We run a training fleet of small unmanned helicopters, the size with a 450 class rotor head, and we pay for every repair ourselves. Each machine tilts its swashplate with three digital micro servos, and after a hard landing we throw away whole servos because of one broken gear. I'd like our own, 4,000 a year with our partner schools, at a factory cost under €45. Our mechanics must be able to change gears on the bench with hand tools, without unsoldering anything.

It sits in a 23.3 x 12.3 mm frame opening, on M2 screws at 28.3 x 7.1 mm. The frame is built up round it, so nothing has to pass through the opening. There's 22 mm of depth below the mounting face, 12 mm above it to the top of the output, and 8 mm past the body at the lead end, with a gap in the frame beyond that for the lead itself. Our arms have the 25-tooth, 5 mm spline and an M2.5 screw. At 8.2 V it must stall at no less than 3.2 kg on a 10 mm arm (0.31 N m) and turn at 1,200 degrees a second unloaded. It works over 60 degrees each way and holds 0.1 N m through a whole flight. Play at the arm should stay within half a degree on every unit, or the head wanders. Keep it under 25 g with the lead. We fly in dry weather only.

Supply is 5 to 8.4 V from the receiver, 200 mm away, through the usual three-way 2.54 mm plug. Neutral is 1,520 microseconds at 333 Hz. A jammed linkage mustn't burn out the motor. We have milling, turning, grinding, sheet metal and gear hobbing down to module 0.3 in house, and regular suppliers for castings, forgings, plastic and metal moulding, rubber, stampings, springs, heat treatment, plating and circuit boards.

## Design

**What the arm does to the servo**

At stall the arm pulls sideways with 0.31 N m / 10 mm = 31 N, at worst at the top of the spline. A swashplate reverses that pull all the time, so play and bearing stiffness matter as much as torque. The longest load is 0.1 N m for a whole flight, which is a question of heat. The hardest load on the teeth is a stall or a bad landing.

**A motor as wide as the case**

The opening is 12.3 mm wide, so the case is 12. A 10 mm motor would leave proper side walls, but has only 0.7 of the section of a 12 mm one. I take the 12 mm coreless motor, with its light rotor for quick reversals. Its 12.04 bore breaks through both sides of the case, so a 3 mm slot on each side removes the feather edges. Dry flying allows those openings.

The motor stands upright. Lying down, it would need a crown or worm gear to turn the drive through a right angle. Upright, every mesh is a plain spur pair. The sensor stands beside it, under the output: motor and output axes are 10.8 apart, and the radii of 6 and 4.2 leave 0.6 between the bodies.

**173 to 1 above the motor**

The motor gives 2.6 mN m at 8.2 V and about 35,100 rpm. A ratio of 173 gives 35,100 / 173 x 6, or about 1,215 degrees a second. With a quarter lost to friction, stall torque is 2.6 x 173 x 0.75 = 337 mN m.

Three equal meshes would need 5.6 to 1 each. With nine-tooth pinions at module 0.3, that is a 50-tooth wheel, 15 mm across and wider than the case. Four meshes fit: 10 to 48, 11 to 35, 11 to 34 and 9 to 33. They fold back and forth between two pins, one of which stands on a tower over the motor pinion.

The module grows with the load: 0.15, 0.2, 0.2, 0.3. The last wheel has a pitch radius of 4.95, so its teeth carry 0.31 N m / 4.95 mm = 63 N over a face of 2.1. Force over width and module is already 100 MPa before any tooth-form factor, beyond what acetal bears. The gears are 16MnCr5, case-hardened and plated.

**Where play comes from**

A gap of 0.02 in the last mesh shows as 0.23 degrees at the arm. The first mesh is geared down 36 times after its wheel, so 0.05 there shows as only 0.02 degrees. Precision therefore goes into the last mesh, which is hobbed.

Our hobs stop at module 0.3. The finer teeth are metal injection moulded and given 0.03 to 0.05 of backlash for the scatter of that process. This also serves the cost: at 4,000 a year, a mould makes wheel and pinion of the first two compound gears in one shot. The third is made in two pieces, a hobbed pinion with a moulded wheel pressed on its turned-down teeth.

**Two bearings on the output**

The bearing centres are 4.55 apart, and the arm pulls up to 4.4 above the upper one. The upper bearing, 5 x 8 x 2, takes 31 x 8.95 / 4.55 = 61 N from the arm and up to 12 N from the teeth, still to be compared with its static rating. The lower one, 3 x 7 x 2, takes 30 N from the arm and about 55 N from the teeth: at most 85 N if they line up, against a static rating of 110.

The lower bearing runs on a hollow post of the deck, and the sensor's shaft rises through it. Running the output on the sensor's own shaft would save a bearing, but would put that load into the potentiometer. An acetal coupling with crushed ribs joins the two without backlash.

The third gear's pin is 1.2 thick. As a simple beam, with 67 N at 2.6 from one seat and 2.25 from the other, it bends with 81 N mm / 0.17 mm³ = 480 MPa. The pin's other tooth loads add at most a sixth, and hardened bearing steel bears them all.

A lug on the output wheel meets flat faces in the cover at 90 degrees each way, beyond the commanded 60.

**Three milled aluminium pieces**

The case divides into a cup for the board, a middle case for motor, sensor and gear pins, and a gear cover with the ears. Aluminium draws heat from the motor and holds the bearing and pin seats. Die casting would need tools for three pieces and still leave every seat to be machined, so at this volume all three are milled from 6061-T6, and the middle case is anodised. The pin seats in the deck are placed from the output's axis, in a zone of 0.01.

Four M1.2 x 22 screws run from below through cup and middle case into the cover. A lip centres the cover before it reaches the gear pins.

**Board, lead and a jammed linkage**

One board lies in the cup, soldered to the motor's two tabs. It carries a controller, a 3.3 V regulator and a transistor bridge. A divider, through which the controller could measure the supply, isn't in the model yet. The motor's resistance is 8.4 V / 1.3 A = 6.5 ohm, so a reversal at full speed can draw 2.6 A; the bridge is chosen for 5 A.

If the angle stands still for a second at over a third of full drive, the controller cuts to a third, or 2.8 V from 8.4 V: 2.8² / 6.5 = 1.2 W in place of 11 W. The limit must become a voltage and no fixed share of the drive, since a third of a 5 V supply raises only 0.34 x 5 / 8.2 / 3 = 0.07 N m, and the servo has to hold 0.1.

The flat lead is about 230 long. It leaves through an elastomer boot trapped at the lower joint, with a bow of slack behind it. The sensor's three wires have a loop, so that the board can be drawn out.

**Building it and changing gears**

Pins and motor dowel are pressed into the middle case first, then motor and sensor are bonded in. Shims, first gear and second gear follow, then the output gear with its lower bearing, and last the third gear, which overhangs the output wheel. The cover brings the upper bearing with it. Boot, board and cup close the underside.

For a repair, the four screws come out, the cover lifts off and the gears lift out in reverse order. Both bearing inner rings are slip fits for this reason. The board stays soldered.

**Check against the brief**

- Opening and screws: met. The body is 23 x 12 in an opening of 23.3 x 12.3, with 2.5 holes at 28.3 x 7.1.
- Room: met. 20 of 22 below the mounting face, 10.25 of 12 above it, 6.7 of 8 past the body at the lead end.
- Mass under 25 g: met by the budget, 19.9 g and about 2 g more for the lead.
- Arm: 25 teeth and M2.5 are met. The spline is 4.92 over its teeth so that the bearing passes; the grip of stock arms is to be tested.
- Torque and speed: 0.34 N m and 1,215 degrees a second by calculation. The torque has 9% in hand on an estimated friction. The speed has 1%, before the drag of the greased gears, which can easily take more. A winding with fewer turns of thicker wire, which raises both but draws more current, is to be worked out before release; both are to be tested.
- Travel of 60 degrees each way: met, with stops at 90.
- Holding 0.1 N m: missed on supplies below about 7.2 V, where the jam guard's third is too little. It takes about 1 W in the winding; temperature to be tested. A guard set to 2.8 V would raise 0.34 x 2.8 / 8.2 = 0.116 N m on any supply. A winding 40 K warmer takes up that margin, so the hold is to be tested hot, and at 5 V, and the limit raised if it falls short.
- Play of half a degree on every unit: missed without selection. I estimate 0.5 nominal and 0.35 to 0.8 over a lot, so gears must be matched at final test.
- Supply, signal and plug: provided for; to be tested.
- Lead for 200 mm: met, at 230.
- Jammed linkage: limited to 1.2 W after a second; to be tested.
- Gear changes: met for the second and third gears. To be tested for the output gear, and for the first gear, which lies partly under it: the coupling must be pushed back on the sensor's shaft while the board is in the way of any support from below. If that push is too much for the sensor's bond, the ribs need less crush. Missed for the motor pinion, which is bonded to the shaft and comes out only with the motor. A question to the buyer, to be answered before release: may a broken pinion be replaced together with the middle case, motor, sensor, board and lead, as one dearer spare that needs no soldering? New gears may need other shims, and play and neutral must be checked again.
- Dry weather: met. The slots are open, so dust and rain can enter.
- 4,000 a year under €45: not costed, so not shown; pieces, tools and assembly must be priced before release. Milled cases, moulded fine gears and bought bearings, pins, motor and sensor serve it.

The weakest spot is the tooth flanks. I estimate about 1,900 MPa at stall in the last mesh, so stall is a load for moments, and wear there is to be tested.

design.py (build123d, millimetres) builds the pieces and their assembly, and ends with product, the parts list, where each made piece names the folder of its shop programs. Its other words: bodies: what moves as one, the first standing still; joins: how the copies of a body hold; joints: a tree, each at 0 in the pose drawn; couples: gears, screws, belts and cables; cables: drawn only; order: each copy with the way it comes from, and how far; show: about six seconds of the product at work; yearly: how many are made in a year; spec: the ratings, loads, sizes and flows of such a product; drives: what moves each axis; tools: tool points with their payload; tolerances: datums, sizes and fits that matter, by piece. Part 1 of 2:

FILE: design.py
"""Digital high-voltage micro servo: coreless motor, four steel spur meshes, three-piece aluminium case."""

import math

from build123d import *


# Case
LENGTH, WIDTH, CORNER = 23, 12, 0.9
CUP_TOP, SEAM, TOP, BOSS_TOP = 7.25, 19, 26, 27.25
TOP_CHAMFER, BOTTOM_CHAMFER = 0.4, 0.4
SLOPE, SLOPE_SWEEP = 1.7, 45  # the cover falls away at the motor end, along a wide arc
BOSS_D, BOSS_EDGE, BOSS_ROOT, BOSS_HOLE = 9, 0.6, 0.5, 5.4
TAB_SPAN, TAB_Z, TAB_T, TAB_CORNER, TAB_EDGE, TAB_ROOT = 32, 20, 1, 2.2, 0.15, 0.5
MOUNT_X, MOUNT_Y, MOUNT_D = 28.3, 7.1, 2.5  # for M2 screws
NOTCH_W, NOTCH_X = 2, MOUNT_X / 2
SLOT_W, SLOT_BOTTOM, SLOT_TOP = 3, 3.3, 18.3
SLOT_DEPTH, SLOT_CORNER = 1.5, 1.25  # its end over the motor
LEAD_IN, SMALL_LEAD_IN, FINE_LEAD_IN = 0.3, 0.2, 0.1  # the smaller ones on thin walls and fine pins

# Gear train, 173 to 1: module, teeth, profile shift and backlash
PRESSURE_ANGLE = 20
ADDENDUM, DEDENDUM, ROOT_FILLET = 0.92, 1.25, 0.38  # in modules
MOTOR_BACKLASH, MOULDED_BACKLASH, CUT_BACKLASH = 0.05, 0.03, 0.02  # plating takes 0.008 of each; about 0.5 degrees are left at the output
MOTOR_PINION, FIRST_WHEEL = (0.15, 10, 0.5), (0.15, 48, -0.5, MOTOR_BACKLASH)
FINE_PINION, SECOND_WHEEL, THIRD_WHEEL = (0.2, 11, 0.54), (0.2, 35, -0.54, MOULDED_BACKLASH), (0.2, 34, 0, MOULDED_BACKLASH)
LAST_PINION, LAST_WHEEL = (0.3, 9, 0.54), (0.3, 33, 0, CUT_BACKLASH)
MOTOR_CENTRES, FINE_CENTRES, LAST_CENTRES = 4.35, 4.6, 6.45  # in the last two meshes the pinion's shift spreads the centres by half a module
MOTOR_X = -5.15
MID_X = MOTOR_X + MOTOR_CENTRES
TOWER_X, OUT_X = MID_X - FINE_CENTRES, MID_X + LAST_CENTRES

# Motor, 12 mm coreless
MOTOR_D, MOTOR_TOP, CAN_BOTTOM, CAN_EDGE = 12, 17.8, 4.5, 0.3
CAP_D, CAP_BOTTOM = 11.8, 3.5
CAN_WALL, CAN_LID, CAP_FLOOR, CAP_HUB = 0.6, 1, 0.4, 4
SHAFT_D, SHAFT_FLAT, SHAFT_STEP, SHAFT_PLAY, NOSE_D, NOSE_H = 0.8, 0.3, 19, 0.03, 2.4, 0.4
MAGNET_D, MAGNET_BOTTOM, BUSH_L = 8.4, 7.2, 1.5
COIL_D, COIL_WALL, COIL_BOTTOM, COIL_TOP, COIL_DISC = 10.4, 0.8, 5.8, 16.6, 1
COMMUTATOR_D, COMMUTATOR_L = 2, 1.4
TAG_Y, TAG_W, TAG_T, TAG_BOTTOM, BRUSH_Z, BRUSH_H = 3.3, 0.7, 0.2, 1.6, 4.8, 0.6
MOTOR_BORE, MOTOR_RELIEF = 12.04, 12.1  # a bonded seat in the middle case, clearance in the cup
DOWEL_R, DOWEL_D, DOWEL_L, DOWEL_SEAT, DOWEL_PLAY = 3.3, 1, 2, 1.1, 0.04  # one hole in the motor's face lets it in one way only

# Gear pins: pressed to the floor of blind seats, and a slip fit in the gears and the cover
MID_PIN_D, MID_PIN_L, TOWER_PIN_D, TOWER_PIN_L, PIN_TOP = 1.2, 7.5, 1, 5, 25.6
PIN_PRESS, PIN_PLAY = 0.01, 0.01
SHIM_D, SHIM_PLAY, SHIM_T, END_PLAY = 1.8, 0.05, 0.1, 0.05  # shims are picked from 0.05 to 0.2 thick, to leave each gear this end play

# Deck and gear stack, from the bottom up
DECK, LIP_TOP, LIP_IN, PIN_BOSS_D, PIN_BOSS_TOP = 19.3, 20.6, 4.7, 2.8, 19.5
PINION_Z, PINION_HUB_D, PINION_HUB_H, PINION_H, PINION_BOND = 18.6, 2.2, 0.8, 1.55, 0.02
PINION_ROOM, PINION_ROOF = 2.8, 20.3
TOWER_D, TOWER_TOP, TOWER_FLAT = 4, 21.6, 0.8
FIRST_Z, FIRST_W, FIRST_H = PIN_BOSS_TOP + SHIM_T, 0.5, 1.3
SECOND_Z, SECOND_W, HAT_IN, HAT_D, HAT_ROOF = 20.25, 0.65, 4.3, 5.3, 0.8
THIRD_Z, THIRD_W, STACK_TOP = FIRST_Z + FIRST_H + END_PLAY + SHIM_T, 1.3, 24.6
STUB_D, STUB_MINOR, STUB_L, STUB_PRESS, DISH_D = 2.9, 2.4, 0.9, 0.01, 3.2  # the third wheel is pressed on its pinion's turned-down teeth
STUB_ROOT, STUB_SINK = 0.1, 3.1  # the wheel's countersink clears the radius at the stub's root
THIRD_WHEEL_Z = STACK_TOP - THIRD_W
THIRD_TOP = THIRD_WHEEL_Z + STUB_L

# Output gear
SPLINE_D, SPLINE_ROOT, SPLINE_TEETH, SPLINE_TOP, SPLINE_END, SPLINE_CHAMFER = 4.92, 4.4, 25, 30.25, 27.4, 0.35  # 5 mm servo spline; the bearing passes over it
GROOVE_FLOOR, GROOVE_MOUTH = 0.12, 0.42
ARM_THREAD, ARM_PITCH, ARM_SINK = 2.5, 0.45, 2.9  # M2.5 arm screw
ARM_DEPTH, ARM_DRILL_DEPTH = 3.8, 4.6
UPPER_BEARING, UPPER_Z = (5, 8, 2), 24.85  # MR85
LOWER_BEARING, LOWER_Z = (3, 7, 2), 20.3
RING_T, RING_EDGE, BALL_D, RING_RELIEF = 0.4, 0.15, 0.8, 0.1
JOURNAL_D, POST_D = UPPER_BEARING[0] - 0.004, LOWER_BEARING[0] - 0.006  # both inner rings slide on
SEAT_D, RECESS_D = UPPER_BEARING[1] + 0.02, LOWER_BEARING[1] - 0.008  # the upper outer ring is bonded in the thin boss, the lower is pressed in an M7 seat
OUT_WHEEL_Z, OUT_WHEEL_TOP, HUB_D, SHOULDER_D = THIRD_Z, 23.15, 9, 5.5
POST_FOOT, POST_TOP, POST_BORE = 4, 22.2, 1.8
LUG_R, LUG_W = 4.55, 1.5  # the lug, inside the hob's path, meets flat faces of the cover at 90 degrees each way
TRAVEL = 60

# Coupling of the potentiometer: its ribs are crushed, so that it has no backlash
COUPLING_W, COUPLING_KEY, COUPLING_CORNER, COUPLING_H, COUPLING_PLAY = 3.2, 0.7, 0.4, 1.45, 0.02
CRUSH, CRUSH_R, OUTER_RIBS, INNER_RIBS, GATE_ROOM = 0.1, 0.2, 1.2, 0.8, 0.5
COUPLING_Z = LOWER_Z + LOWER_BEARING[2] + RING_RELIEF

# Inside of the cover
ROOM_R, ROOM_TOP, LIP_PLAY = 5.4, 23.3, 0.02
LOFT_R, LOFT_TOP, PAD_D, PAD_Z, PIN_SEAT_TOP = 3.9, STACK_TOP + SHIM_T + END_PLAY, 2.8, THIRD_TOP + SHIM_T + END_PLAY, 25.7
SEAT_MOUTH, SEAT_TOP = 8.3, UPPER_Z + UPPER_BEARING[2]

# Case screws, M1.2 with JCIS 10-70 countersunk heads
SCREW_X, SCREW_Y = 20.7, 9.7
SCREW_D, SCREW_PITCH, SCREW_L, SCREW_THREAD, HEAD_D, HEAD_RIM = 1.2, 0.25, 22, 5, 1.8, 0.1
SCREW_HOLE, SINK_D, TAP_DEPTH, TAP_DRILL_DEPTH = 1.3, 2.3, 3.8, 4.6
RECESS_L, RECESS_W, RECESS_DEPTH = 1, 0.3, 0.4
HEAD_Z = (SINK_D - HEAD_D) / 2 - HEAD_RIM

# Rooms under the deck
BAY_END, BAY_DIAGONAL, BAY_CORNER = 10.75, 13.5, 2.2
POT_BAY_X, POT_BAY_Y, POT_SEAT = 1.3, 4.7, 17.5
CUP_BAY_Y, LEDGE_W, FLOOR = 5.3, 0.7, 0.6
RIB_X0, RIB_X1, RIB_H = 3.5, 7.2, 1.2

# Potentiometer, 5 kilohm
POT_D, POT_H, POT_WALL, PILOT_HOLE, PILOT_H = 8.4, 3.2, 0.7, 3, 0.8
POT_SHAFT, POT_FLAT, POT_SHAFT_TOP, POT_PLAY = 1.6, 0.4, 24.2, 0.04
PEG_D, PEG_HOLE, PEG_X, PEG_H = 1, 1.1, 3, 1
POT_PIN_PITCH, POT_PIN_Y, POT_PIN_D, POT_PIN_L = 1.5, 3.3, 0.5, 1.5

# Board and film
BOARD_Z, BOARD_T, BOARD_PLAY, FILM_T = 2.3, 0.8, 0.2, 0.1
LEAD_PAD_X, LEAD_PAD_PITCH, POT_PAD_Y = 4.2, 1.8, 3.7
BOARD_TOP, RELIEF_Z, RELIEF_X = BOARD_Z + BOARD_T, BOARD_Z - BOARD_PLAY, 0

# Boot and lead
WIRE_D, POT_WIRE_D, LOOP_R = 1.2, 0.5, 1.5
FLANGE_W, FLANGE_H, FLANGE_T, FLANGE_EDGE, BOOT_EDGE = 6.6, 3.8, 1.4, 0.2, 0.3
NOSE_ROOT, NOSE_TIP, BOOT_L = (5.8, 3), (4.6, 2.2), 6.7
NECK_W, NECK_H, NECK_L, KEEPER_T = 4.8, 2.2, 0.8, 1.2
NECK_GRIP, TIP_GRIP, GRIP_RIB_R, GRIP_RIB_H, GRIP_RIB_PITCH = 0.2, 0.3, 0.3, 0.15, 0.8
NECK_SQUEEZE, FOOT_SQUEEZE = 0.2, 0.3  # closing the case clamps the neck on the lead, and the keeper's foot on the board
SLACK_X, SLACK_Z = 7.2, 6.6  # crown of the cores' bow between board and boot
BOOT_Z = CUP_TOP - NECK_H / 2

# Plug: JR servo socket, three contacts at 2.54 pitch
PLUG_L, PLUG_W, PLUG_T, PLUG_PITCH = 14.2, 7.8, 2.6, 2.54
PLUG_NOSE, PLUG_WINDOW, LATCH_L, LATCH_W, LATCH_SLIT, PLUG_SKIN = 3.3, 2.2, 3.5, 1.5, 0.35, 0.45
PLUG_KEY, CELL_W, PLUG_FRONT, PLUG_MOUTH = 0.6, 1.9, 0.7, 0.9
CONTACT_W, CONTACT_T, CONTACT_BOX, CONTACT_HUMP, CONTACT_TAIL, CONTACT_SEAM = 1.6, 0.15, 4.7, 1.3, 1.5, 0.15
PLUG_PLACE = Pos(17.6, -49.5, 6.1) * Rot(0, 14, 0) * Rot(31, 0, 0)

# Blind pin seats in the middle case: x, height of the mouth, the way it faces, diameter and depth
PIN_SEATS = [(MID_X, PIN_BOSS_TOP, 1, MID_PIN_D - PIN_PRESS, PIN_BOSS_TOP - PIN_TOP + MID_PIN_L),
             (TOWER_X, TOWER_TOP, 1, TOWER_PIN_D - PIN_PRESS, TOWER_TOP - PIN_TOP + TOWER_PIN_L),
             (MOTOR_X - DOWEL_R, MOTOR_TOP, -1, DOWEL_D - PIN_PRESS, DOWEL_SEAT)]
# and in the cover: x, height of the mouth and diameter
COVER_SEATS = [(MID_X, PAD_Z, MID_PIN_D + PIN_PLAY), (TOWER_X, LOFT_TOP, TOWER_PIN_D + PIN_PLAY)]

UP = (Align.CENTER, Align.CENTER, Align.MIN)


def level(z):
    return Plane.XY.offset(z)


def polar(radius, degrees):
    return radius * math.cos(math.radians(degrees)), radius * math.sin(math.radians(degrees))


def tip_radius(module, count, shift, backlash=0):
    return module * (count / 2 + ADDENDUM + shift)


def teeth(module, count, shift, backlash=0, turn=0):
    """Outline of an involute spur gear with a tooth on +x, turned by so many pitches."""
    angle = math.radians(PRESSURE_ANGLE)
    pitch_r = module * count / 2
    base_r, tip_r, root_r = pitch_r * math.cos(angle), tip_radius(module, count, shift), pitch_r - module * (DEDENDUM - shift)
    form_r = max(base_r, root_r + ROOT_FILLET * module)
    thickness = module * (math.pi / 2 + 2 * shift * math.tan(angle)) - backlash

    def half(radius):
        here = math.acos(min(1, base_r / radius))
        return math.degrees(thickness / (2 * pitch_r) + math.tan(angle) - angle - math.tan(here) + here)

    flank = [form_r + (tip_r - form_r) * (k / 4) ** 1.5 for k in range(5)]
    step, foot = 360 / count, half(root_r)
    toe = foot + math.degrees(ROOT_FILLET * module / root_r)
    with BuildSketch() as outline:
        with BuildLine():
            for k in range(count):
                at = (k + turn) * step
                for side in (-1, 1):
                    Bezier(polar(root_r, at + side * toe), polar(root_r, at + side * foot), polar(form_r, at + side * half(form_r)))
                    Spline(*[polar(r, at + side * half(r)) for r in flank])
                ThreePointArc(polar(tip_r, at - half(tip_r)), polar(tip_r, at), polar(tip_r, at + half(tip_r)))
                ThreePointArc(polar(root_r, at + toe), polar(root_r, at + step / 2), polar(root_r, at + step - toe))
        make_face()
    return outline.sketch


def bay_corners(half_width, inset=0, start=None):
    """Corners (x, y, radius) of a room whose cable end is cut back round the screws; without start it ends in a half round about the motor."""
    y, end, diagonal = half_width - inset, BAY_END - inset, BAY_DIAGONAL - inset * math.sqrt(2)
    first = (MOTOR_X - y, y, y) if start is None else (start, y, BAY_CORNER)
    side = [first, (diagonal - y, y, BAY_CORNER), (end, diagonal - end, BAY_CORNER)]
    return [(x, -v, r) for x, v, r in side] + side[::-1]


def bay(half_width, inset=0, start=None):
    corners = bay_corners(half_width, inset, start)
    with BuildSketch() as outline:
        if start is None:
            Polygon(*[(max(x, MOTOR_X), y) for x, y, r in corners], align=None)
            fillet(outline.vertices().filter_by_position(Axis.X, 0, LENGTH), BAY_CORNER)
            with Locations((MOTOR_X, 0)):
                Circle(half_width - inset)
        else:
            Polygon(*[(x, y) for x, y, r in corners], align=None)
            fillet(outline.vertices(), BAY_CORNER)
    return outline.sketch


def oval(x0, x1, radius):
    with BuildSketch() as outline:
        with Locations(((x0 + x1) / 2, 0)):
            SlotCenterToCenter(x1 - x0, 2 * radius)
    return outline.sketch


def make_bottom_cup():
    upper_bay, lower_bay, relief = bay(CUP_BAY_Y), bay(CUP_BAY_Y, LEDGE_W), oval(MOTOR_X, RELIEF_X, CUP_BAY_Y)
    with BuildPart() as cup:
        with BuildSketch():
            RectangleRounded(LENGTH, WIDTH, CORNER)
        extrude(amount=CUP_TOP)
        chamfer(cup.edges().group_by(Axis.Z)[0], BOTTOM_CHAMFER)
        with BuildSketch(level(BOARD_Z)):  # the boot's foot clamps the board's cable end on this ledge
            add(upper_bay)
        extrude(amount=CUP_TOP, mode=Mode.SUBTRACT)
        chamfer(cup.faces().sort_by(Axis.Z)[-1].inner_wires()[0].edges(), LEAD_IN)
        with BuildSketch(level(RELIEF_Z)):  # the ledge is relieved under the motor, which sets the board's height there
            add(relief)
        extrude(amount=BOARD_Z - RELIEF_Z, mode=Mode.SUBTRACT)
        with BuildSketch(level(FLOOR)):
            add(lower_bay)
        extrude(amount=CUP_TOP, mode=Mode.SUBTRACT)
        with BuildSketch(level(SLOT_BOTTOM)):  # room for the motor, and its two slots
            with Locations((MOTOR_X, 0)):
                Circle(MOTOR_RELIEF / 2)
                Rectangle(SLOT_W, 2 * WIDTH)
        extrude(amount=CUP_TOP, mode=Mode.SUBTRACT)
        with Locations((LENGTH / 2, 0, BOOT_Z)):  # notch for the boot
            Box(4 * NECK_L, NECK_W, NECK_H, mode=Mode.SUBTRACT)
        with Locations(Plane.XY.rotated((180, 0, 0))):  # screw holes
            with GridLocations(SCREW_X, SCREW_Y, 2, 2):
                CounterSinkHole(SCREW_HOLE / 2, SINK_D / 2, CUP_TOP, counter_sink_angle=90)
    return cup.part


def make_middle_case():
    lip, deck, pot_bay = oval(MOTOR_X, OUT_X, ROOM_R - LIP_PLAY), oval(MOTOR_X, OUT_X, LIP_IN), bay(POT_BAY_Y, start=POT_BAY_X)
    with BuildPart() as case:
        with BuildSketch(level(CUP_TOP)):
            RectangleRounded(LENGTH, WIDTH, CORNER)
        extrude(amount=SEAM - CUP_TOP)
        with BuildSketch(level(SEAM)):  # lip that locates the cover before it reaches the pins
            add(lip)
        extrude(amount=LIP_TOP - SEAM)
        chamfer(case.edges().group_by(Axis.Z)[-1], LEAD_IN)
        with BuildSketch(level(DECK)):
            add(deck)
        extrude(amount=LIP_TOP - DECK, mode=Mode.SUBTRACT)
        with BuildSketch(level(DECK)):  # tower over the motor pinion, cut back for the first wheel
            with Locations((TOWER_X, 0)):
                Circle(TOWER_D / 2)
            with Locations((TOWER_X + TOWER_FLAT + TOWER_D / 2, 0)):
                Rectangle(TOWER_D, TOWER_D, mode=Mode.SUBTRACT)
        extrude(amount=TOWER_TOP - DECK)
        with Locations((MID_X, 0, DECK)):  # boss of the middle pin
            Cylinder(PIN_BOSS_D / 2, PIN_BOSS_TOP - DECK, align=UP)
        with Locations((OUT_X, 0, DECK)):  # post of the lower bearing
            Cylinder(POST_FOOT / 2, LOWER_Z - SHIM_T - DECK, align=UP)
            Cylinder(POST_D / 2, POST_TOP - DECK, align=UP)
        chamfer(case.edges().group_by(Axis.Z)[-1], LEAD_IN)
        with BuildSketch(level(CUP_TOP)):  # the bay leaves two ribs of this pad, which locate the cup
            with Locations(((RIB_X0 + RIB_X1) / 2, 0)):
                Rectangle(RIB_X1 - RIB_X0, 2 * (CUP_BAY_Y - LIP_PLAY))
        extrude(amount=-RIB_H)
        chamfer(case.edges().group_by(Axis.Z)[0].filter_by(Axis.X), LEAD_IN)
        with BuildSketch(level(POT_SEAT)):
            add(pot_bay)
        extrude(amount=-SEAM, mode=Mode.SUBTRACT)
        with Locations(Plane((MOTOR_X, 0, CUP_TOP), z_dir=(0, 0, -1))):  # motor bore
            CounterSinkHole(MOTOR_BORE / 2, MOTOR_BORE / 2 + FINE_LEAD_IN, MOTOR_TOP - CUP_TOP, counter_sink_angle=90)
        with BuildSketch(level(SLOT_TOP)):  # its two slots
            with Locations((MOTOR_X, 0)):
                with GridLocations(0, 2 * (WIDTH - SLOT_DEPTH), 1, 2):
                    RectangleRounded(SLOT_W, WIDTH, SLOT_CORNER)
        extrude(amount=-SEAM, mode=Mode.SUBTRACT)
        with Locations((MOTOR_X, 0, MOTOR_TOP)):
            Cylinder(PINION_ROOM / 2, PINION_ROOF - MOTOR_TOP, align=UP, mode=Mode.SUBTRACT)
        with Locations(Plane((OUT_X, 0, POT_SEAT), z_dir=(0, 0, -1))):  # pilot seat of the potentiometer
            CounterSinkHole(PILOT_HOLE / 2, PILOT_HOLE / 2 + LEAD_IN, PILOT_H + RING_RELIEF, counter_sink_angle=90)
        for x, mouth, way, diameter, depth in PIN_SEATS:
            with Locations(Plane((x, 0, mouth), z_dir=(0, 0, way))):
                CounterSinkHole(diameter / 2, diameter / 2 + FINE_LEAD_IN, depth, counter_sink_angle=90)
        with BuildSketch():  # sensor shaft, peg and screw holes
            with Locations((OUT_X, 0)):
                Circle(POST_BORE / 2)
            with Locations((OUT_X + PEG_X, 0)):
                Circle(PEG_HOLE / 2)
            with GridLocations(SCREW_X, SCREW_Y, 2, 2):
                Circle(SCREW_HOLE / 2)
        extrude(amount=TOP, mode=Mode.SUBTRACT)
    return case.part


def cover_tabs():
    """The plate of both tabs, with the blends up to the cover's ends."""
    with BuildPart() as blend:
        with BuildSketch(level(TAB_Z)):
            Rectangle(TAB_SPAN, 2 * WIDTH)
        extrude(amount=TAB_T)
        with BuildSketch(level(TAB_Z + TAB_T)):
            RectangleRounded(LENGTH, WIDTH, CORNER)
        extrude(amount=2 * TAB_ROOT)
        fillet(blend.faces().filter_by(Plane.XY).sort_by(Axis.Z)[1].inner_wires()[0].edges(), TAB_ROOT)
        with Locations((0, 0, TAB_Z + TAB_T)):
            Box(TAB_SPAN, WIDTH - 2 * TAB_EDGE, TAB_ROOT, align=UP, mode=Mode.INTERSECT)
    with BuildPart() as tabs:
        with BuildSketch(level(TAB_Z)):
            RectangleRounded(TAB_SPAN, WIDTH, TAB_CORNER)
        extrude(amount=TAB_T)
        chamfer(tabs.edges().group_by(Axis.Z)[-1], TAB_EDGE)
        with Locations((0, 0, TAB_Z + TAB_T)):
            with GridLocations(MOUNT_X, MOUNT_Y, 2, 2):
                CounterSinkHole(MOUNT_D / 2, MOUNT_D / 2 + TAB_EDGE, TAB_T, counter_sink_angle=90)
        with BuildSketch(level(TAB_Z)):
            with GridLocations(TAB_SPAN, 0, 2, 1):
                SlotCenterToCenter(TAB_SPAN - 2 * NOTCH_X, NOTCH_W)
        extrude(amount=TAB_T, mode=Mode.SUBTRACT)
        add(blend.part)
    return tabs.part


def make_gear_cover():
    room, loft_room, tabs = oval(MOTOR_X, OUT_X, ROOM_R), oval(TOWER_X, MID_X, LOFT_R), cover_tabs()
    ridge = SLOPE - LENGTH / 2
    with BuildPart() as cover:
        with BuildSketch(level(SEAM)):
            RectangleRounded(LENGTH, WIDTH, CORNER)
        extrude(amount=TOP - SEAM)
        chamfer(cover.edges().group_by(Axis.Z)[-1], TOP_CHAMFER)
        with BuildSketch(Plane.XZ):  # slope at the motor end
            Polygon((ridge + 1, TOP + 1), (ridge - SLOPE - 1, TOP + 1), (ridge - SLOPE - 1, TOP - SLOPE - 1), align=None)
        revolve(axis=Axis((ridge + SLOPE_SWEEP, 0, 0), (0, 0, 1)), mode=Mode.SUBTRACT)
        with Locations((OUT_X, 0, TOP)):
            Cylinder(BOSS_D / 2, BOSS_TOP - TOP, align=UP)
        fillet(cover.edges().group_by(Axis.Z)[-1], BOSS_EDGE)
        fillet([e for e in cover.edges().filter_by(GeomType.CIRCLE) if (e.arc_center - Vector(OUT_X, 0, TOP)).length < 0.01], BOSS_ROOT)
        add(tabs)
        with BuildSketch(level(SEAM)):  # gear room
            add(room)
        extrude(amount=ROOM_TOP - SEAM, mode=Mode.SUBTRACT)
        chamfer(cover.faces().sort_by(Axis.Z)[0].inner_wires()[0].edges(), SMALL_LEAD_IN)
        with BuildSketch(level(ROOM_TOP)) as stops:  # room for the stop lug, and for the third wheel
            with Locations((OUT_X, 0)):
                Circle(ROOM_R)
            with Locations((OUT_X - LUG_W / 2 - ROOM_R, 0)):
                Rectangle(2 * ROOM_R, 2 * ROOM_R, mode=Mode.SUBTRACT)
            fillet(stops.vertices().group_by(Axis.X)[0], LUG_W / 2)
            add(loft_room)
            with Locations((OUT_X, 0)):
                Circle(SEAT_MOUTH / 2)
        extrude(amount=LOFT_TOP - ROOM_TOP, mode=Mode.SUBTRACT)
        with Locations((MID_X, 0, PAD_Z)):  # this boss reaches into the third wheel, and lengthens the middle pin's seat
            Cylinder(PAD_D / 2, LOFT_TOP - PAD_Z, align=UP)
        for x, mouth, diameter in COVER_SEATS:
            with Locations(Plane((x, 0, mouth), z_dir=(0, 0, -1))):
                CounterSinkHole(diameter / 2, diameter / 2 + SMALL_LEAD_IN, PIN_SEAT_TOP - mouth, counter_sink_angle=90)
        with Locations((OUT_X, 0, LOFT_TOP)):  # bearing seat with its lead-in, relieved over the inner ring
            Cone(SEAT_MOUTH / 2, SEAT_D / 2, LEAD_IN, align=UP, mode=Mode.SUBTRACT)
            Cylinder(SEAT_D / 2, SEAT_TOP - LOFT_TOP, align=UP, mode=Mode.SUBTRACT)
            Cylinder(UPPER_BEARING[1] / 2 - 1.5 * RING_T, SEAT_TOP + RING_RELIEF - LOFT_TOP, align=UP, mode=Mode.SUBTRACT)
            Cylinder(BOSS_HOLE / 2, BOSS_TOP - LOFT_TOP, align=UP, mode=Mode.SUBTRACT)
        with BuildSketch(level(SEAM)):  # M1.2 threads
            with GridLocations(SCREW_X, SCREW_Y, 2, 2):
                Circle(SCREW_D / 2)
        extrude(amount=TAP_DEPTH, mode=Mode.SUBTRACT)
        with BuildSketch(level(SEAM)):
            with GridLocations(SCREW_X, SCREW_Y, 2, 2):
                Circle((SCREW_D - SCREW_PITCH) / 2)
        extrude(amount=TAP_DRILL_DEPTH, mode=Mode.SUBTRACT)
    return cover.part


def gear_bore(pin, length):
    """A gear's running bore on its pin, with a lead-in at both ends."""
    radius = (pin + PIN_PLAY) / 2
    mouth = radius + FINE_LEAD_IN
    with BuildPart() as bore:
        with BuildSketch(Plane.XZ):
            Polygon((0, 0), (mouth, 0), (radius, FINE_LEAD_IN), (radius, length - FINE_LEAD_IN), (mouth, length), (0, length), align=None)
        revolve(axis=Axis.Z)
    return bore.part


def flatted(diameter, flat):
    """Section of a shaft with one flat."""
    with BuildSketch() as section:
        Circle(diameter / 2)
        with Locations((flat + diameter / 2, 0)):
            Rectangle(diameter, diameter, mode=Mode.SUBTRACT)
    return section.sketch


def pinion_hole():
    return flatted(SHAFT_D + PINION_BOND, SHAFT_FLAT + PINION_BOND / 2)


# The last mesh is hobbed. The teeth before it are metal injection moulded, since no hob is finer than module 0.3
def make_motor_pinion(bored=True):
    """It slides on the shaft's flat down to the step, and is bonded there, so that no press loads its thin rim or the rotor."""
    pinion, hole, radius = teeth(*MOTOR_PINION), pinion_hole(), (SHAFT_D + PINION_BOND) / 2
    with BuildPart() as gear:
        Cylinder(PINION_HUB_D / 2, PINION_HUB_H, align=UP)
        extrude(pinion, amount=PINION_H)
        if bored:
            Cylinder(radius, SHAFT_STEP - PINION_Z, align=UP, mode=Mode.SUBTRACT)
            extrude(hole, amount=PINION_H, mode=Mode.SUBTRACT)
            Cone(radius + FINE_LEAD_IN, radius, FINE_LEAD_IN, align=UP, mode=Mode.SUBTRACT)
    return gear.part


def make_first_gear(bored=True):
    wheel, pinion, bore = teeth(*FIRST_WHEEL, turn=0.5), teeth(*FINE_PINION), gear_bore(MID_PIN_D, FIRST_H)
    with BuildPart() as gear:
        extrude(wheel, amount=FIRST_W)
        extrude(pinion, amount=FIRST_H)
        if bored:
            add(bore, mode=Mode.SUBTRACT)
    return gear.part


def make_second_gear(bored=True):
    wheel, pinion = teeth(*SECOND_WHEEL), teeth(*FINE_PINION)
    ceiling = TOWER_TOP + SHIM_T - SECOND_Z
    bore = gear_bore(TOWER_PIN_D, STACK_TOP - SECOND_Z - ceiling)
    with BuildPart() as gear:
        extrude(wheel, amount=SECOND_W)
        Cylinder(HAT_D / 2, ceiling + HAT_ROOF, align=UP)
        extrude(pinion, amount=STACK_TOP - SECOND_Z)
        Cylinder(HAT_IN / 2, ceiling, align=UP, mode=Mode.SUBTRACT)  # the hat goes over the tower
        if bored:
            with Locations((0, 0, ceiling)):
                add(bore, mode=Mode.SUBTRACT)
    return gear.part


def stub_hole():
    """Section of the third wheel's splined hole, tight on the flanks and tips of the pinion's stub."""
    pinion = teeth(*LAST_PINION, backlash=STUB_PRESS)
    with BuildSketch() as section:
        add(pinion)
        Circle((STUB_D - STUB_PRESS) / 2, mode=Mode.INTERSECT)
        Circle(STUB_MINOR / 2)
    return section.sketch


def make_third_gear(bored=True):
    wheel, hole = teeth(*THIRD_WHEEL, turn=0.5), stub_hole()
    with BuildPart() as gear:
        extrude(wheel, amount=THIRD_W)
        with Locations((0, 0, STUB_L)):  # dish for the cover's boss
            Cylinder(DISH_D / 2, THIRD_W, align=UP, mode=Mode.SUBTRACT)
        if bored:
            extrude(hole, amount=STUB_L, mode=Mode.SUBTRACT)
            Cone(STUB_SINK / 2, STUB_SINK / 2 - STUB_L, STUB_L, align=UP, mode=Mode.SUBTRACT)
    return gear.part


def make_third_pinion():
    pinion, bore = teeth(*LAST_PINION), gear_bore(MID_PIN_D, THIRD_TOP - THIRD_Z)
    shoulder, top = THIRD_WHEEL_Z - THIRD_Z, THIRD_TOP - THIRD_Z
    with BuildPart() as gear:
        extrude(pinion, amount=top)
        with BuildSketch(Plane.XZ) as stub:  # the stub, with its lead-in and the wheel's shoulder
            Polygon((STUB_D / 2, shoulder), (STUB_D, shoulder), (STUB_D, top), (STUB_D / 2 - SMALL_LEAD_IN, top), (STUB_D / 2, top - SMALL_LEAD_IN), align=None)
            fillet(stub.vertices().group_by(Axis.Y)[0].sort_by(Axis.X)[0], STUB_ROOT)
        revolve(axis=Axis.Z, mode=Mode.SUBTRACT)
        add(bore, mode=Mode.SUBTRACT)
    return gear.part


def keyed_square(play=0):
    """Section of the coupling; its cut corner lets it in one way only."""
    with BuildSketch() as section:
        Rectangle(COUPLING_W + 2 * play, COUPLING_W + 2 * play)
        chamfer(section.vertices().group_by(Axis.X)[-1].sort_by(Axis.Y)[-1], COUPLING_KEY)
        fillet(section.vertices(), COUPLING_CORNER)
    return section.sketch


def make_pot_coupling():
    block, hole = keyed_square(), flatted(POT_SHAFT, POT_FLAT + COUPLING_PLAY)
    mouth, throat = (flatted(POT_SHAFT + 2 * more, POT_FLAT + more) for more in (LEAD_IN, -CRUSH - COUPLING_PLAY))
    sunk = CRUSH_R - CRUSH - COUPLING_PLAY
    with BuildPart() as coupling:
        with BuildSketch():
            add(block)
            add(hole, mode=Mode.SUBTRACT)
            with PolarLocations(COUPLING_W / 2 - sunk, 4):  # ribs against the socket
                with GridLocations(0, OUTER_RIBS, 1, 2):
                    Circle(CRUSH_R)
            with Locations((POT_FLAT + COUPLING_PLAY + sunk, 0)):  # ribs against the shaft's flat
                with GridLocations(0, INNER_RIBS, 1, 2):
                    Circle(CRUSH_R)
        extrude(amount=COUPLING_H)
        for z, section in ((0, mouth), (2 * LEAD_IN, throat)):  # funnel that turns the shaft's flat into line and ramps the ribs
            with BuildSketch(level(z)):
                add(section)
        loft(ruled=True, mode=Mode.SUBTRACT)
    return coupling.part


def make_output_gear(stock=0):
    """With stock: the moulded blank, before its teeth are hobbed, its thread is cut and its two bearing seats are ground.
    Spline, lug and socket are moulded, since no cutter here reaches them"""
    wheel, socket = teeth(*LAST_WHEEL), keyed_square(COUPLING_PLAY)
    shoulder = UPPER_Z - END_PLAY
    with BuildPart() as gear:
        with BuildSketch(Plane.XZ):
            Polygon((0, LOWER_Z), (HUB_D / 2, LOWER_Z), (HUB_D / 2, OUT_WHEEL_TOP), (SHOULDER_D / 2, OUT_WHEEL_TOP), (SHOULDER_D / 2, shoulder),
                    (JOURNAL_D / 2 + stock, shoulder), (JOURNAL_D / 2 + stock, BOSS_TOP - LEAD_IN), (SPLINE_D / 2, BOSS_TOP),
                    (SPLINE_D / 2, SPLINE_TOP - SPLINE_CHAMFER), (SPLINE_D / 2 - SPLINE_CHAMFER, SPLINE_TOP), (0, SPLINE_TOP), align=None)
        revolve(axis=Axis.Z)
        with BuildSketch(level(OUT_WHEEL_Z)):
            if stock:
                Circle(tip_radius(*LAST_WHEEL))
            else:
                add(wheel)
        extrude(amount=OUT_WHEEL_TOP - OUT_WHEEL_Z)
        with BuildSketch(level(OUT_WHEEL_TOP)):  # stop lug
            Rectangle(2 * LUG_R, LUG_W, align=(Align.MIN, Align.CENTER))
            Circle(LUG_R, mode=Mode.INTERSECT)
        extrude(amount=STACK_TOP - OUT_WHEEL_TOP)
        with BuildSketch(level(SPLINE_END)):  # 5 mm servo spline
            with PolarLocations(0, SPLINE_TEETH):
                Polygon((SPLINE_ROOT / 2, -GROOVE_FLOOR / 2), (SPLINE_D / 2, -GROOVE_MOUTH / 2), (SHOULDER_D / 2, -GROOVE_MOUTH / 2),
                        (SHOULDER_D / 2, GROOVE_MOUTH / 2), (SPLINE_D / 2, GROOVE_MOUTH / 2), (SPLINE_ROOT / 2, GROOVE_FLOOR / 2), align=None)
        extrude(amount=SPLINE_TOP - SPLINE_END, mode=Mode.SUBTRACT)
        with Locations((0, 0, LOWER_Z)):  # seat of the lower bearing, relieved over the inner ring
            Cylinder(RECESS_D / 2 - stock, LOWER_BEARING[2], align=UP, mode=Mode.SUBTRACT)
            Cone(LOWER_BEARING[1] / 2 + LEAD_IN, LOWER_BEARING[1] / 2 - LEAD_IN, 2 * LEAD_IN, align=UP, mode=Mode.SUBTRACT)
            Cylinder(LOWER_BEARING[1] / 2 - 1.5 * RING_T, LOWER_BEARING[2] + RING_RELIEF, align=UP, mode=Mode.SUBTRACT)
        with BuildSketch(level(COUPLING_Z)):  # socket for the coupling, with a lead-in and room for its gate mark
            add(socket)
        extrude(amount=COUPLING_H + GATE_ROOM, mode=Mode.SUBTRACT)
        chamfer(gear.faces().filter_by(Plane.XY).filter_by_position(Axis.Z, COUPLING_Z - 0.01, COUPLING_Z + 0.01)[0].inner_wires()[0].edges(), LEAD_IN)
        if not stock:
            with Locations((0, 0, SPLINE_TOP)):
                CounterSinkHole(ARM_THREAD / 2, ARM_SINK / 2, ARM_DEPTH, counter_sink_angle=90)
                Hole((ARM_THREAD - ARM_PITCH) / 2, ARM_DRILL_DEPTH)
    return gear.part


def make_pin(diameter, length):
    with BuildPart() as pin:
        Cylinder(diameter / 2, length, align=UP)
        chamfer(pin.edges().filter_by(GeomType.CIRCLE), FINE_LEAD_IN)
    return pin.part


def make_middle_pin():
    return make_pin(MID_PIN_D, MID_PIN_L)


def make_tower_pin():
    return make_pin(TOWER_PIN_D, TOWER_PIN_L)


def make_motor_dowel():
    return make_pin(DOWEL_D, DOWEL_L)


def make_shim(shaft=MID_PIN_D, outside=SHIM_D):
    with BuildPart() as shim:
        Cylinder(outside / 2, SHIM_T, align=UP)
        Hole((shaft + SHIM_PLAY) / 2)
    return shim.part


def make_tower_shim():
    return make_shim(TOWER_PIN_D)


def make_bearing_shim():
    return make_shim(LOWER_BEARING[0], POST_FOOT)


def make_inner_ring(bore, outside, width):
    with BuildPart() as ring:
        Cylinder(bore / 2 + RING_T, width, align=UP)
        Hole(bore / 2)
        chamfer(ring.edges().filter_by(GeomType.CIRCLE).group_by(SortBy.RADIUS)[0], FINE_LEAD_IN)
    return ring.part


def make_outer_ring(bore, outside, width):
    """The outer ring, with the balls and their cage drawn as one band."""
    with BuildPart() as ring:
        Cylinder(outside / 2, width, align=UP)
        chamfer(ring.edges().filter_by(GeomType.CIRCLE), RING_EDGE)
        Hole(outside / 2 - RING_T)
        with BuildSketch(level((width - BALL_D) / 2)):
            Circle(outside / 2 - RING_T)
            Circle(bore / 2 + RING_T + 0.02, mode=Mode.SUBTRACT)
        extrude(amount=BALL_D)
    return ring.part


def make_upper_inner_ring():
    return make_inner_ring(*UPPER_BEARING)


def make_upper_outer_ring():
    return make_outer_ring(*UPPER_BEARING)


def make_lower_inner_ring():
    return make_inner_ring(*LOWER_BEARING)


def make_lower_outer_ring():
    return make_outer_ring(*LOWER_BEARING)


def make_motor_can():
    """Steel can, with the tubular magnet and the shaft's two bushes fixed inside it."""
    with BuildPart() as can:
        with BuildSketch(level(CAN_BOTTOM)):
            Circle(MOTOR_D / 2)
        extrude(amount=MOTOR_TOP - CAN_BOTTOM)
        fillet(can.edges().group_by(Axis.Z)[-1], CAN_EDGE)
        with Locations((0, 0, CAN_BOTTOM)):
            Cylinder(MOTOR_D / 2 - CAN_WALL, MOTOR_TOP - CAN_LID - CAN_BOTTOM, align=UP, mode=Mode.SUBTRACT)
        with Locations((0, 0, MAGNET_BOTTOM)):
            Cylinder(MAGNET_D / 2, MOTOR_TOP - MAGNET_BOTTOM, align=UP)
        with Locations((0, 0, MOTOR_TOP)):
            Cylinder(NOSE_D / 2, NOSE_H, align=UP)
        with Locations((0, 0, MAGNET_BOTTOM + BUSH_L)):
            Cylinder(COMMUTATOR_D / 2, MOTOR_TOP - MAGNET_BOTTOM - 2 * BUSH_L, align=UP, mode=Mode.SUBTRACT)
        Hole((SHAFT_D + SHAFT_PLAY) / 2)
        with Locations((-DOWEL_R, 0, MOTOR_TOP)):  # locating hole
            CounterSinkHole((DOWEL_D + DOWEL_PLAY) / 2, DOWEL_D / 2 + SMALL_LEAD_IN, CAN_LID, counter_sink_angle=90)
    return can.part


def make_motor_rotor():
    """Flatted shaft, commutator and bell-shaped winding."""
    with BuildPart() as rotor:
        with Locations((0, 0, COIL_BOTTOM)):
            Cylinder(COIL_D / 2, COIL_TOP - COIL_BOTTOM, align=UP)
        with Locations((0, 0, COIL_BOTTOM + COIL_DISC)):
            Cylinder(COIL_D / 2 - COIL_WALL, COIL_TOP - COIL_BOTTOM, align=UP, mode=Mode.SUBTRACT)
        with Locations((0, 0, COIL_BOTTOM - COMMUTATOR_L)):
            Cylinder(COMMUTATOR_D / 2, COMMUTATOR_L, align=UP)
        with Locations((0, 0, COIL_BOTTOM)):
            Cylinder(SHAFT_D / 2, PINION_Z + PINION_H - COIL_BOTTOM, align=UP)
        chamfer(rotor.edges().group_by(Axis.Z)[-1], SMALL_LEAD_IN)
        with Locations((SHAFT_FLAT, 0, SHAFT_STEP)):
            Box(SHAFT_D, SHAFT_D, PINION_H, align=(Align.MIN, Align.CENTER, Align.MIN), mode=Mode.SUBTRACT)
    return rotor.part


def make_motor_cap():
    with BuildPart() as cap:
        with Locations((0, 0, CAP_BOTTOM)):
            Cylinder(CAP_D / 2, CAN_BOTTOM - CAP_BOTTOM, align=UP)
        with Locations((0, 0, CAN_BOTTOM)):  # spigot in the can
            Cylinder(MOTOR_D / 2 - CAN_WALL, COIL_DISC, align=UP)
        with Locations((0, 0, CAP_BOTTOM + CAP_FLOOR)):
            Cylinder(MAGNET_D / 2, COIL_TOP, align=UP, mode=Mode.SUBTRACT)
        with Locations((0, 0, BOARD_TOP)):
            Cylinder(CAP_HUB / 2, CAP_BOTTOM - BOARD_TOP, align=UP)
        with GridLocations(0, 2 * TAG_Y, 1, 2):
            Box(TAG_W, TAG_T, COIL_TOP, align=UP, mode=Mode.SUBTRACT)
    return cap.part


def make_motor_tag():
    """Solder tag and its brush, which lies on the commutator."""
    with BuildPart() as tag:
        with Locations((0, TAG_Y, TAG_BOTTOM)):
            Box(TAG_W, TAG_T, BRUSH_Z + BRUSH_H - TAG_BOTTOM, align=UP)
        with BuildSketch(level(BRUSH_Z)):
            Polygon((0, TAG_Y - TAG_T / 2), (COMMUTATOR_D / 2, TAG_Y - TAG_T / 2), (COMMUTATOR_D / 2, -TAG_W), (COMMUTATOR_D / 2 + TAG_T, -TAG_W),
                    (COMMUTATOR_D / 2 + TAG_T, TAG_Y + TAG_T / 2), (0, TAG_Y + TAG_T / 2), align=None)
        extrude(amount=BRUSH_H)
    return tag.part


def make_pot_body():
    with BuildPart() as pot:
        with Locations((0, 0, POT_SEAT - POT_H)):
            Cylinder(POT_D / 2, POT_H, align=UP)
        with Locations((0, 0, POT_SEAT)):
            Cylinder((PILOT_HOLE - POT_PLAY) / 2, PILOT_H, align=UP)
        chamfer(pot.edges().group_by(Axis.Z)[-1], SMALL_LEAD_IN)
        with Locations((PEG_X, 0, POT_SEAT)):
            Cylinder(PEG_D / 2, PEG_H, align=UP)
        chamfer(pot.edges().group_by(Axis.Z)[-1], SMALL_LEAD_IN)
        with Locations((0, 0, POT_SEAT - POT_H + POT_WALL)):
            Cylinder(POT_D / 2 - POT_WALL, POT_H - 2 * POT_WALL, align=UP, mode=Mode.SUBTRACT)
            Cylinder((POT_SHAFT + POT_PLAY) / 2, POT_H + PILOT_H, align=UP, mode=Mode.SUBTRACT)
        with BuildSketch(level(POT_SEAT - POT_H)):
            with Locations((0, POT_PIN_Y)):
                with GridLocations(POT_PIN_PITCH, 0, 3, 1):
                    Circle(POT_PIN_D / 2)
        extrude(amount=-POT_PIN_L)
    return pot.part


def make_pot_shaft():
    """Flatted shaft with the wiper's disc."""
    end = flatted(POT_SHAFT, POT_FLAT)
    disc_z = POT_SEAT - POT_H + POT_WALL + POT_PLAY
    with BuildPart() as shaft:
        with Locations((0, 0, disc_z)):
            Cylinder(POT_D / 2 - 1.5 * POT_WALL, POT_H - 2 * POT_WALL - 2 * POT_PLAY, align=UP)
            Cylinder(POT_SHAFT / 2, POST_TOP - disc_z, align=UP)
        with BuildSketch(level(POST_TOP)):
            add(end)
        extrude(amount=POT_SHAFT_TOP - POST_TOP)
        chamfer(shaft.edges().group_by(Axis.Z)[-1], SMALL_LEAD_IN)
    return shaft.part


# Holes of the board: places and drill
LEAD_PADS, LEAD_DRILL = [(LEAD_PAD_X, k * LEAD_PAD_PITCH) for k in (-1, 0, 1)], 0.7
MOTOR_PADS, MOTOR_DRILL = [(MOTOR_X, k * TAG_Y) for k in (-1, 1)], 0.9
POT_PADS, POT_DRILL = [(OUT_X + k * POT_PIN_PITCH, POT_PAD_Y) for k in (-1, 0, 1)], 0.5


def make_control_board():
    outline = bay(CUP_BAY_Y, BOARD_PLAY)
    with BuildPart() as board:
        with BuildSketch():
            add(outline)
            for pads, drill in ((LEAD_PADS, LEAD_DRILL), (MOTOR_PADS, MOTOR_DRILL), (POT_PADS, POT_DRILL)):
                with Locations(*pads):
                    Circle(drill / 2, mode=Mode.SUBTRACT)
        extrude(amount=BOARD_T)
    return board.part


def make_insulating_film():
    outline = bay(CUP_BAY_Y, LEDGE_W + BOARD_PLAY)
    with BuildPart() as film:
        extrude(outline, amount=FILM_T)
    return film.part


def make_boot_passage():
    """Way of the three cores through the boot. It grips them over its whole length, and two pairs of ribs bite them in the neck"""
    rib_z = (WIRE_D - NECK_GRIP) / 2 - GRIP_RIB_H + GRIP_RIB_R
    with BuildPart() as passage:
        for x, grip in ((-NECK_L - KEEPER_T, NECK_GRIP), (BOOT_L, TIP_GRIP)):
            with BuildSketch(Plane.YZ.offset(x)):
                SlotOverall(3 * WIRE_D - grip, WIRE_D - grip)
        loft(ruled=True)
        with BuildSketch(Plane.XZ):
            with Locations((-NECK_L / 2, 0)):
                with GridLocations(GRIP_RIB_PITCH, 2 * rib_z, 2, 2):
                    Circle(GRIP_RIB_R)
        extrude(amount=NECK_W, both=True, mode=Mode.SUBTRACT)
    return passage.part


def make_boot(hollow=True):
    passage = make_boot_passage()
    foot = BOARD_TOP - FOOT_SQUEEZE - BOOT_Z
    with BuildPart() as boot:
        with BuildSketch(Plane.YZ):
            RectangleRounded(FLANGE_W, FLANGE_H, BOOT_EDGE)
        extrude(amount=FLANGE_T)
        fillet(boot.edges().group_by(Axis.X)[0] + boot.edges().group_by(Axis.X)[-1], FLANGE_EDGE)
        for x, size in ((FLANGE_T, NOSE_ROOT), (BOOT_L, NOSE_TIP)):
            with BuildSketch(Plane.YZ.offset(x)):
                RectangleRounded(*size, BOOT_EDGE)
        loft(ruled=True)
        with BuildSketch(Plane.YZ):  # the neck lies in the cup's notch
            Rectangle(NECK_W, NECK_H + NECK_SQUEEZE)
        extrude(amount=-NECK_L)
        with BuildSketch(Plane.YZ.offset(-NECK_L)):  # the keeper lies behind the wall, and its foot stands on the board
            with Locations((0, foot)):
                RectangleRounded(NECK_W, FLANGE_H / 2 - foot, BOOT_EDGE, align=(Align.CENTER, Align.MIN))
        extrude(amount=-KEEPER_T)
        if hollow:
            add(passage, mode=Mode.SUBTRACT)
    return boot.part


def make_case_screw():
    with BuildPart() as screw:
        with BuildSketch(Plane.XZ):
            Polygon((0, 0), (0, -SCREW_L), (SCREW_D / 2, -SCREW_L), (SCREW_D / 2, (SCREW_D - HEAD_D) / 2 - HEAD_RIM), (HEAD_D / 2, -HEAD_RIM), (HEAD_D / 2, 0), align=None)
        revolve(axis=Axis.Z)
        chamfer(screw.edges().group_by(Axis.Z)[0], SMALL_LEAD_IN)
        with BuildSketch():  # cross recess
            with PolarLocations(0, 2, angular_range=180):
                Rectangle(RECESS_L, RECESS_W)
        extrude(amount=-RECESS_DEPTH, mode=Mode.SUBTRACT)
    return screw.part


def make_plug_housing():
    window = PLUG_NOSE - PLUG_L
    with BuildPart() as plug:
        with BuildSketch(Plane.YZ) as section:
            Rectangle(PLUG_W, PLUG_T)
            chamfer(section.vertices().group_by(Axis.Y)[0], PLUG_KEY)  # the key that polarises it
        extrude(amount=-PLUG_L)
        for width, height, depth in ((CELL_W, PLUG_T - 2 * PLUG_SKIN, PLUG_L - PLUG_FRONT), (PLUG_MOUTH, PLUG_MOUTH, PLUG_L)):
            with BuildSketch(Plane.YZ):
                with GridLocations(PLUG_PITCH, 0, 3, 1):
                    Rectangle(width, height)
            extrude(amount=-depth, mode=Mode.SUBTRACT)
        with BuildSketch(level(PLUG_T / 2)):  # window, and the slits that free three latches
            with Locations((window + PLUG_WINDOW / 2, 0)):
                Rectangle(PLUG_WINDOW, PLUG_W)
            with Locations((window + PLUG_WINDOW + LATCH_L / 2, 0)):
                with GridLocations(0, PLUG_PITCH, 1, 3):
                    with GridLocations(0, LATCH_W + LATCH_SLIT, 1, 2):
                        Rectangle(LATCH_L, LATCH_SLIT)
                with GridLocations(0, PLUG_W, 1, 2):
                    Rectangle(LATCH_L, 2 * LATCH_SLIT)
        extrude(amount=-PLUG_SKIN - CONTACT_T, mode=Mode.SUBTRACT)
    return plug.part


def make_plug_contact():
    front, height = PLUG_FRONT - PLUG_L, PLUG_T - 2 * PLUG_SKIN
    with BuildPart() as contact:
        with BuildSketch(Plane.YZ.offset(front)):  # channel from the socket to the crimp
            Rectangle(CONTACT_W, height)
            with Locations((0, CONTACT_T)):
                Rectangle(CONTACT_W - 2 * CONTACT_T, height, mode=Mode.SUBTRACT)
        extrude(amount=-front - CONTACT_TAIL)
        with Locations((front + CONTACT_BOX - CONTACT_HUMP / 2, 0, height / 2 - CONTACT_T)):  # the bridge that the latch catches
            Box(CONTACT_HUMP, CONTACT_W, PLUG_SKIN, align=UP)
        with Locations((front + CONTACT_BOX - CONTACT_HUMP / 2, 0, height / 2)):  # seam where its two wings meet
            Box(CONTACT_HUMP, CONTACT_SEAM, PLUG_SKIN, align=UP, mode=Mode.SUBTRACT)
        with Locations((-CONTACT_TAIL - CONTACT_HUMP / 2, 0, height / 2 - CONTACT_T)):  # crimp
            Box(CONTACT_HUMP, CONTACT_W, CONTACT_T, align=UP)
    return contact.part

LEAD_WAY = [(LENGTH / 2 - NECK_L - KEEPER_T, 0, BOOT_Z, 90), (LENGTH / 2 + BOOT_L, 0, BOOT_Z, 90), (22.2, -0.6, 4.8, 50), (25.3, -4.5, 2.9, -5), (25.7, -9, 2, -28),
            (24.8, -12.7, 1.7, -30), (22.7, -15.4, 1.7, -30), (19.5, -17.3, 1.7, -25), (13.7, -18.5, 1.8, -10), (4.1, -19.5, 1.8, 0), (-5.7, -20.2, 1.8, 0),
            (-13.2, -20.5, 1.8, 0), (-16.5, -20.8, 1.8, 0), (-18, -23.2, 1.8, 0), (-15.1, -25.5, 1.8, 0), (-9.8, -27, 1.8, 0), (-1.3, -29, 1.8, 0), (7.9, -31.1, 1.8, 0),
            (16.9, -33.1, 1.8, 0), (23, -34.1, 1.8, 0), (27.2, -34.8, 1.8, 0), (29.6, -37.2, 1.8, 10), (27.3, -39.7, 1.8, 15), (22.3, -40, 1.8, 10), (14, -39.5, 1.8, 0),
            (5.6, -39.6, 1.8, 0), (-4.1, -39.6, 1.8, 0), (-11.7, -39.5, 1.8, 0), (-15.3, -39.6, 1.8, 0), (-17.2, -41.6, 1.8, 0), (-14.5, -43.6, 1.8, 0),
            (-8.9, -44.2, 1.8, 0), (-1.4, -44.6, 1.8, -10), (9, -46, 1.5, -45), (19, -48, 0.9, -75)]
TAILS = [[(27.5, -48.3, 0.9), (31.5, -48.8, 3.2), (28.4, -48.9, 5.5), (23.5, -48.2, 6)],
         [(28, -49.5, 0.7), (31.7, -50.4, 2.4), (28.8, -50.6, 5), (23.5, -49.9, 5.4)],
         [(27.3, -50.8, 0.6), (32, -52, 2.2), (28.6, -52.1, 4.7), (23, -51.6, 4.4)]]


def ways(points):
    """The direction of a smooth cable at each inner point."""
    units = [(b - a).normalized() for a, b in zip(points, points[1:])]
    spans = [(b - a).length for a, b in zip(points, points[1:])]
    return [(u * q + v * p).normalized() for u, v, p, q in zip(units, units[1:], spans, spans[1:])]


def run(points, directions):
    return [["case", list(p), list(d)] for p, d in zip(points, directions)]


def lead_core(k):
    """Core 0 (brown), 1 (red) or 2 (orange), from its pad on the board, through a bow of slack, to its contact."""
    spine = [Vector(x, y, z) for x, y, z, roll in LEAD_WAY]
    along = [Vector(1, 0, 0), Vector(1, 0, 0), *ways(spine)[1:], (spine[-1] - spine[-2]).normalized()]
    points = []
    for centre, way, (*_, roll) in zip(spine, along, LEAD_WAY):
        right = way.cross(Vector(0, 0, 1)).normalized()
        up, side = polar(WIRE_D * (1 - k), roll)
        points.append(centre + right.cross(way) * up + right * side)
    mouth, crimp = ((PLUG_PLACE * Pos(x, PLUG_PITCH * (1 - k), 0)).position for x in (0, -CONTACT_TAIL - CONTACT_HUMP))
    tail, inward = [Vector(p) for p in TAILS[k]], (crimp - mouth).normalized()
    crown = Vector(SLACK_X, points[0].Y, SLACK_Z)
    return run([Vector(*LEAD_PADS[k], BOARD_TOP), crown, *points, *tail, mouth, crimp],
               [Vector(0, 0, 1), Vector(1, 0, 0), *along, *ways([points[-1], *tail, mouth]), inward, inward])


def pot_wire(k):
    """A sensor wire, with a loop of slack that lets the board be drawn out"""
    x, y = POT_PADS[k]
    top, down = POT_SEAT - POT_H - POT_PIN_L, (0, 0, -1)
    way = [(POT_PIN_Y, top), (POT_PIN_Y - LOOP_R, top - LOOP_R), (0, top - LOOP_R), (-LOOP_R, top - 2 * LOOP_R), (0, top - 3 * LOOP_R),
           (y - LOOP_R, top - 3 * LOOP_R), (y, top - 4 * LOOP_R), (y, BOARD_TOP)]
    return run([(x, *place) for place in way], [down, (0, -1, 0), (0, -1, 0), down, (0, 1, 0), (0, 1, 0), down, down])


if __name__ == "__main__":
    screw, shim, tower_shim, tag, contact = make_case_screw(), make_shim(), make_tower_shim(), make_motor_tag(), make_plug_contact()
    assembly = Compound(children=[
        Location() * make_bottom_cup(),  # Bottom cup-1
        Location() * make_middle_case(),  # Middle case-1
        Location() * make_gear_cover(),  # Gear cover-1
        *[Location((place.position.X, place.position.Y, HEAD_Z), (180, 0, 0)) * screw for place in GridLocations(SCREW_X, SCREW_Y, 2, 2)],  # Case screw
        Location((MOTOR_X, 0, 0)) * make_motor_can(),  # Motor can-1
        Location((MOTOR_X, 0, 0)) * make_motor_rotor(),  # Motor rotor-1
        Location((MOTOR_X, 0, 0)) * make_motor_cap(),  # Motor cap-1
        *[Location((MOTOR_X, 0, 0), turn) * tag for turn in (0, 180)],  # Motor tag
        Location((MOTOR_X - DOWEL_R, 0, MOTOR_TOP + DOWEL_SEAT - DOWEL_L)) * make_motor_dowel(),  # Motor dowel-1
        Location((MOTOR_X, 0, PINION_Z)) * make_motor_pinion(),  # Motor pinion-1
        Location((MID_X, 0, FIRST_Z)) * make_first_gear(),  # First gear-1
        Location((TOWER_X, 0, SECOND_Z)) * make_second_gear(),  # Second gear-1
        Location((MID_X, 0, THIRD_WHEEL_Z)) * make_third_gear(),  # Third gear-1
        Location((MID_X, 0, THIRD_Z)) * make_third_pinion(),  # Third pinion-1
        Location((OUT_X, 0, 0)) * make_output_gear(),  # Output gear-1
        Location((MID_X, 0, PIN_TOP - MID_PIN_L)) * make_middle_pin(),  # Middle pin-1
        Location((TOWER_X, 0, PIN_TOP - TOWER_PIN_L)) * make_tower_pin(),  # Tower pin-1
        Location((OUT_X, 0, COUPLING_Z)) * make_pot_coupling(),  # Pot coupling-1
        Location((OUT_X, 0, LOWER_Z - SHIM_T)) * make_bearing_shim(),  # Bearing shim-1
        *[Location((MID_X, 0, z - SHIM_T)) * shim for z in (FIRST_Z, THIRD_Z, PAD_Z)],  # Shim
        *[Location((TOWER_X, 0, z)) * tower_shim for z in (TOWER_TOP, LOFT_TOP - SHIM_T)],  # Tower shim
        Location((OUT_X, 0, UPPER_Z)) * make_upper_inner_ring(),  # Upper inner ring-1
        Location((OUT_X, 0, UPPER_Z)) * make_upper_outer_ring(),  # Upper outer ring-1
        Location((OUT_X, 0, LOWER_Z)) * make_lower_inner_ring(),  # Lower inner ring-1
        Location((OUT_X, 0, LOWER_Z)) * make_lower_outer_ring(),  # Lower outer ring-1
        Location((OUT_X, 0, 0)) * make_pot_body(),  # Pot body-1
        Location((OUT_X, 0, 0)) * make_pot_shaft(),  # Pot shaft-1
        Location((0, 0, BOARD_Z)) * make_control_board(),  # Control board-1
        Location((0, 0, FLOOR)) * make_insulating_film(),  # Insulating film-1
        Location((LENGTH / 2, 0, BOOT_Z)) * make_boot(),  # Boot-1
        PLUG_PLACE * make_plug_housing(),  # Plug housing-1
        *[PLUG_PLACE * Location((0, k * PLUG_PITCH, 0)) * contact for k in (1, 0, -1)],  # Plug contact
    ])

ALUMINIUM, GEAR_STEEL = "aluminium 6061-T6", "case-hardening steel 16MnCr5"
MOTOR = "coreless DC motor 12 x 14, 8.4 V 1.3 A stall, 36000 rpm, 2.7 mN m, 0.8 mm flatted shaft"
GREASE = "synthetic PTFE gear grease with EP additive, NLGI 1, 0.1 g"
POT = "rotary potentiometer 5 kOhm linear, 8.4 mm, 210 degrees"
PLUG = "JR servo plug, 8.4 V 3 A, 3 gilt crimp contacts at 2.54 mm"
ABOVE, BELOW = [0, 0, 1], [0, 0, -1]
MOTOR_PARTS = ["Motor can-1", "Motor rotor-1", "Motor cap-1", "Motor tag-1", "Motor tag-2"]

# Gear centres are placed from the output's axis: zones of position, the band of the gears' bores, and the faces that they hold for
DECK_POSITION, COVER_POSITION, MOTOR_POSITION, BORE_BAND = 0.01, 0.02, 0.03, [-0.006, 0.01]
JOINT_FACE = [0, (ROOM_R + WIDTH / 2) / 2, SEAM]
POST_FACE, SEAT_FACE = [OUT_X + POST_D / 2, 0, (LOWER_Z + POST_TOP) / 2], [OUT_X + SEAT_D / 2, 0, (UPPER_Z + SEAT_TOP) / 2]
DECK_PIN_FACES = [[x - diameter / 2, 0, mouth - depth / 2] for x, mouth, way, diameter, depth in PIN_SEATS if way > 0]
COVER_PIN_FACES = [[x - diameter / 2, 0, (mouth + PIN_SEAT_TOP) / 2] for x, mouth, diameter in COVER_SEATS]

product = {
    "name": "Digital high-voltage micro servo",
    "yearly": 4000,
    "pieces": {
        "Bottom cup": {"folder": "bottom_cup", "material": ALUMINIUM, "finish": "aluminium"},
        "Middle case": {"folder": "middle_case", "material": ALUMINIUM, "finish": "#a82538 anodised aluminium"},
        "Gear cover": {"folder": "gear_cover", "material": ALUMINIUM, "finish": "aluminium"},
        "Motor pinion": {"folder": "motor_pinion", "material": GEAR_STEEL, "finish": "#85847f steel"},
        "First gear": {"folder": "first_gear", "material": GEAR_STEEL, "finish": "#85847f steel"},
        "Second gear": {"folder": "second_gear", "material": GEAR_STEEL, "finish": "#85847f steel"},
        "Third gear": {"folder": "third_gear", "material": GEAR_STEEL, "finish": "#85847f steel"},
        "Third pinion": {"folder": "third_pinion", "material": GEAR_STEEL, "finish": "#85847f steel"},
        "Output gear": {"folder": "output_gear", "material": GEAR_STEEL, "finish": "#85847f steel"},
        "Pot coupling": {"folder": "pot_coupling", "material": "acetal (POM)", "finish": "white plastic"},
        "Control board": {"folder": "control_board", "material": "FR4", "finish": "green plastic"},
        "Insulating film": {"folder": "insulating_film", "material": "PET", "finish": "white plastic"},
        "Boot": {"folder": "boot", "material": "TPE", "finish": "black rubber"},
        "Case screw": {"bought": "countersunk screw M1.2x22 with JCIS 10-70 head and locking patch", "material": "steel", "finish": "steel",
                       "threads": [{"male": True, "d": SCREW_D, "pitch": SCREW_PITCH, "from": [0, 0, SCREW_THREAD - SCREW_L], "to": [0, 0, -SCREW_L]}]},
        "Motor can": {"bought": MOTOR, "material": "steel", "finish": "nickel", "grams": 5.3},
        "Motor rotor": {"bought": MOTOR, "material": "copper", "finish": "copper", "grams": 1.4},
        "Motor cap": {"bought": MOTOR, "material": "PBT-GF30", "finish": "black plastic", "grams": 0.2},
        "Motor tag": {"bought": MOTOR, "material": "phosphor bronze", "finish": "brass", "grams": 0.01},
        "Middle pin": {"bought": "hardened ground dowel pin 1.2 h4 x 7.5", "material": "bearing steel 100Cr6", "finish": "steel"},
        "Tower pin": {"bought": "hardened ground dowel pin 1 h4 x 5", "material": "bearing steel 100Cr6", "finish": "steel"},
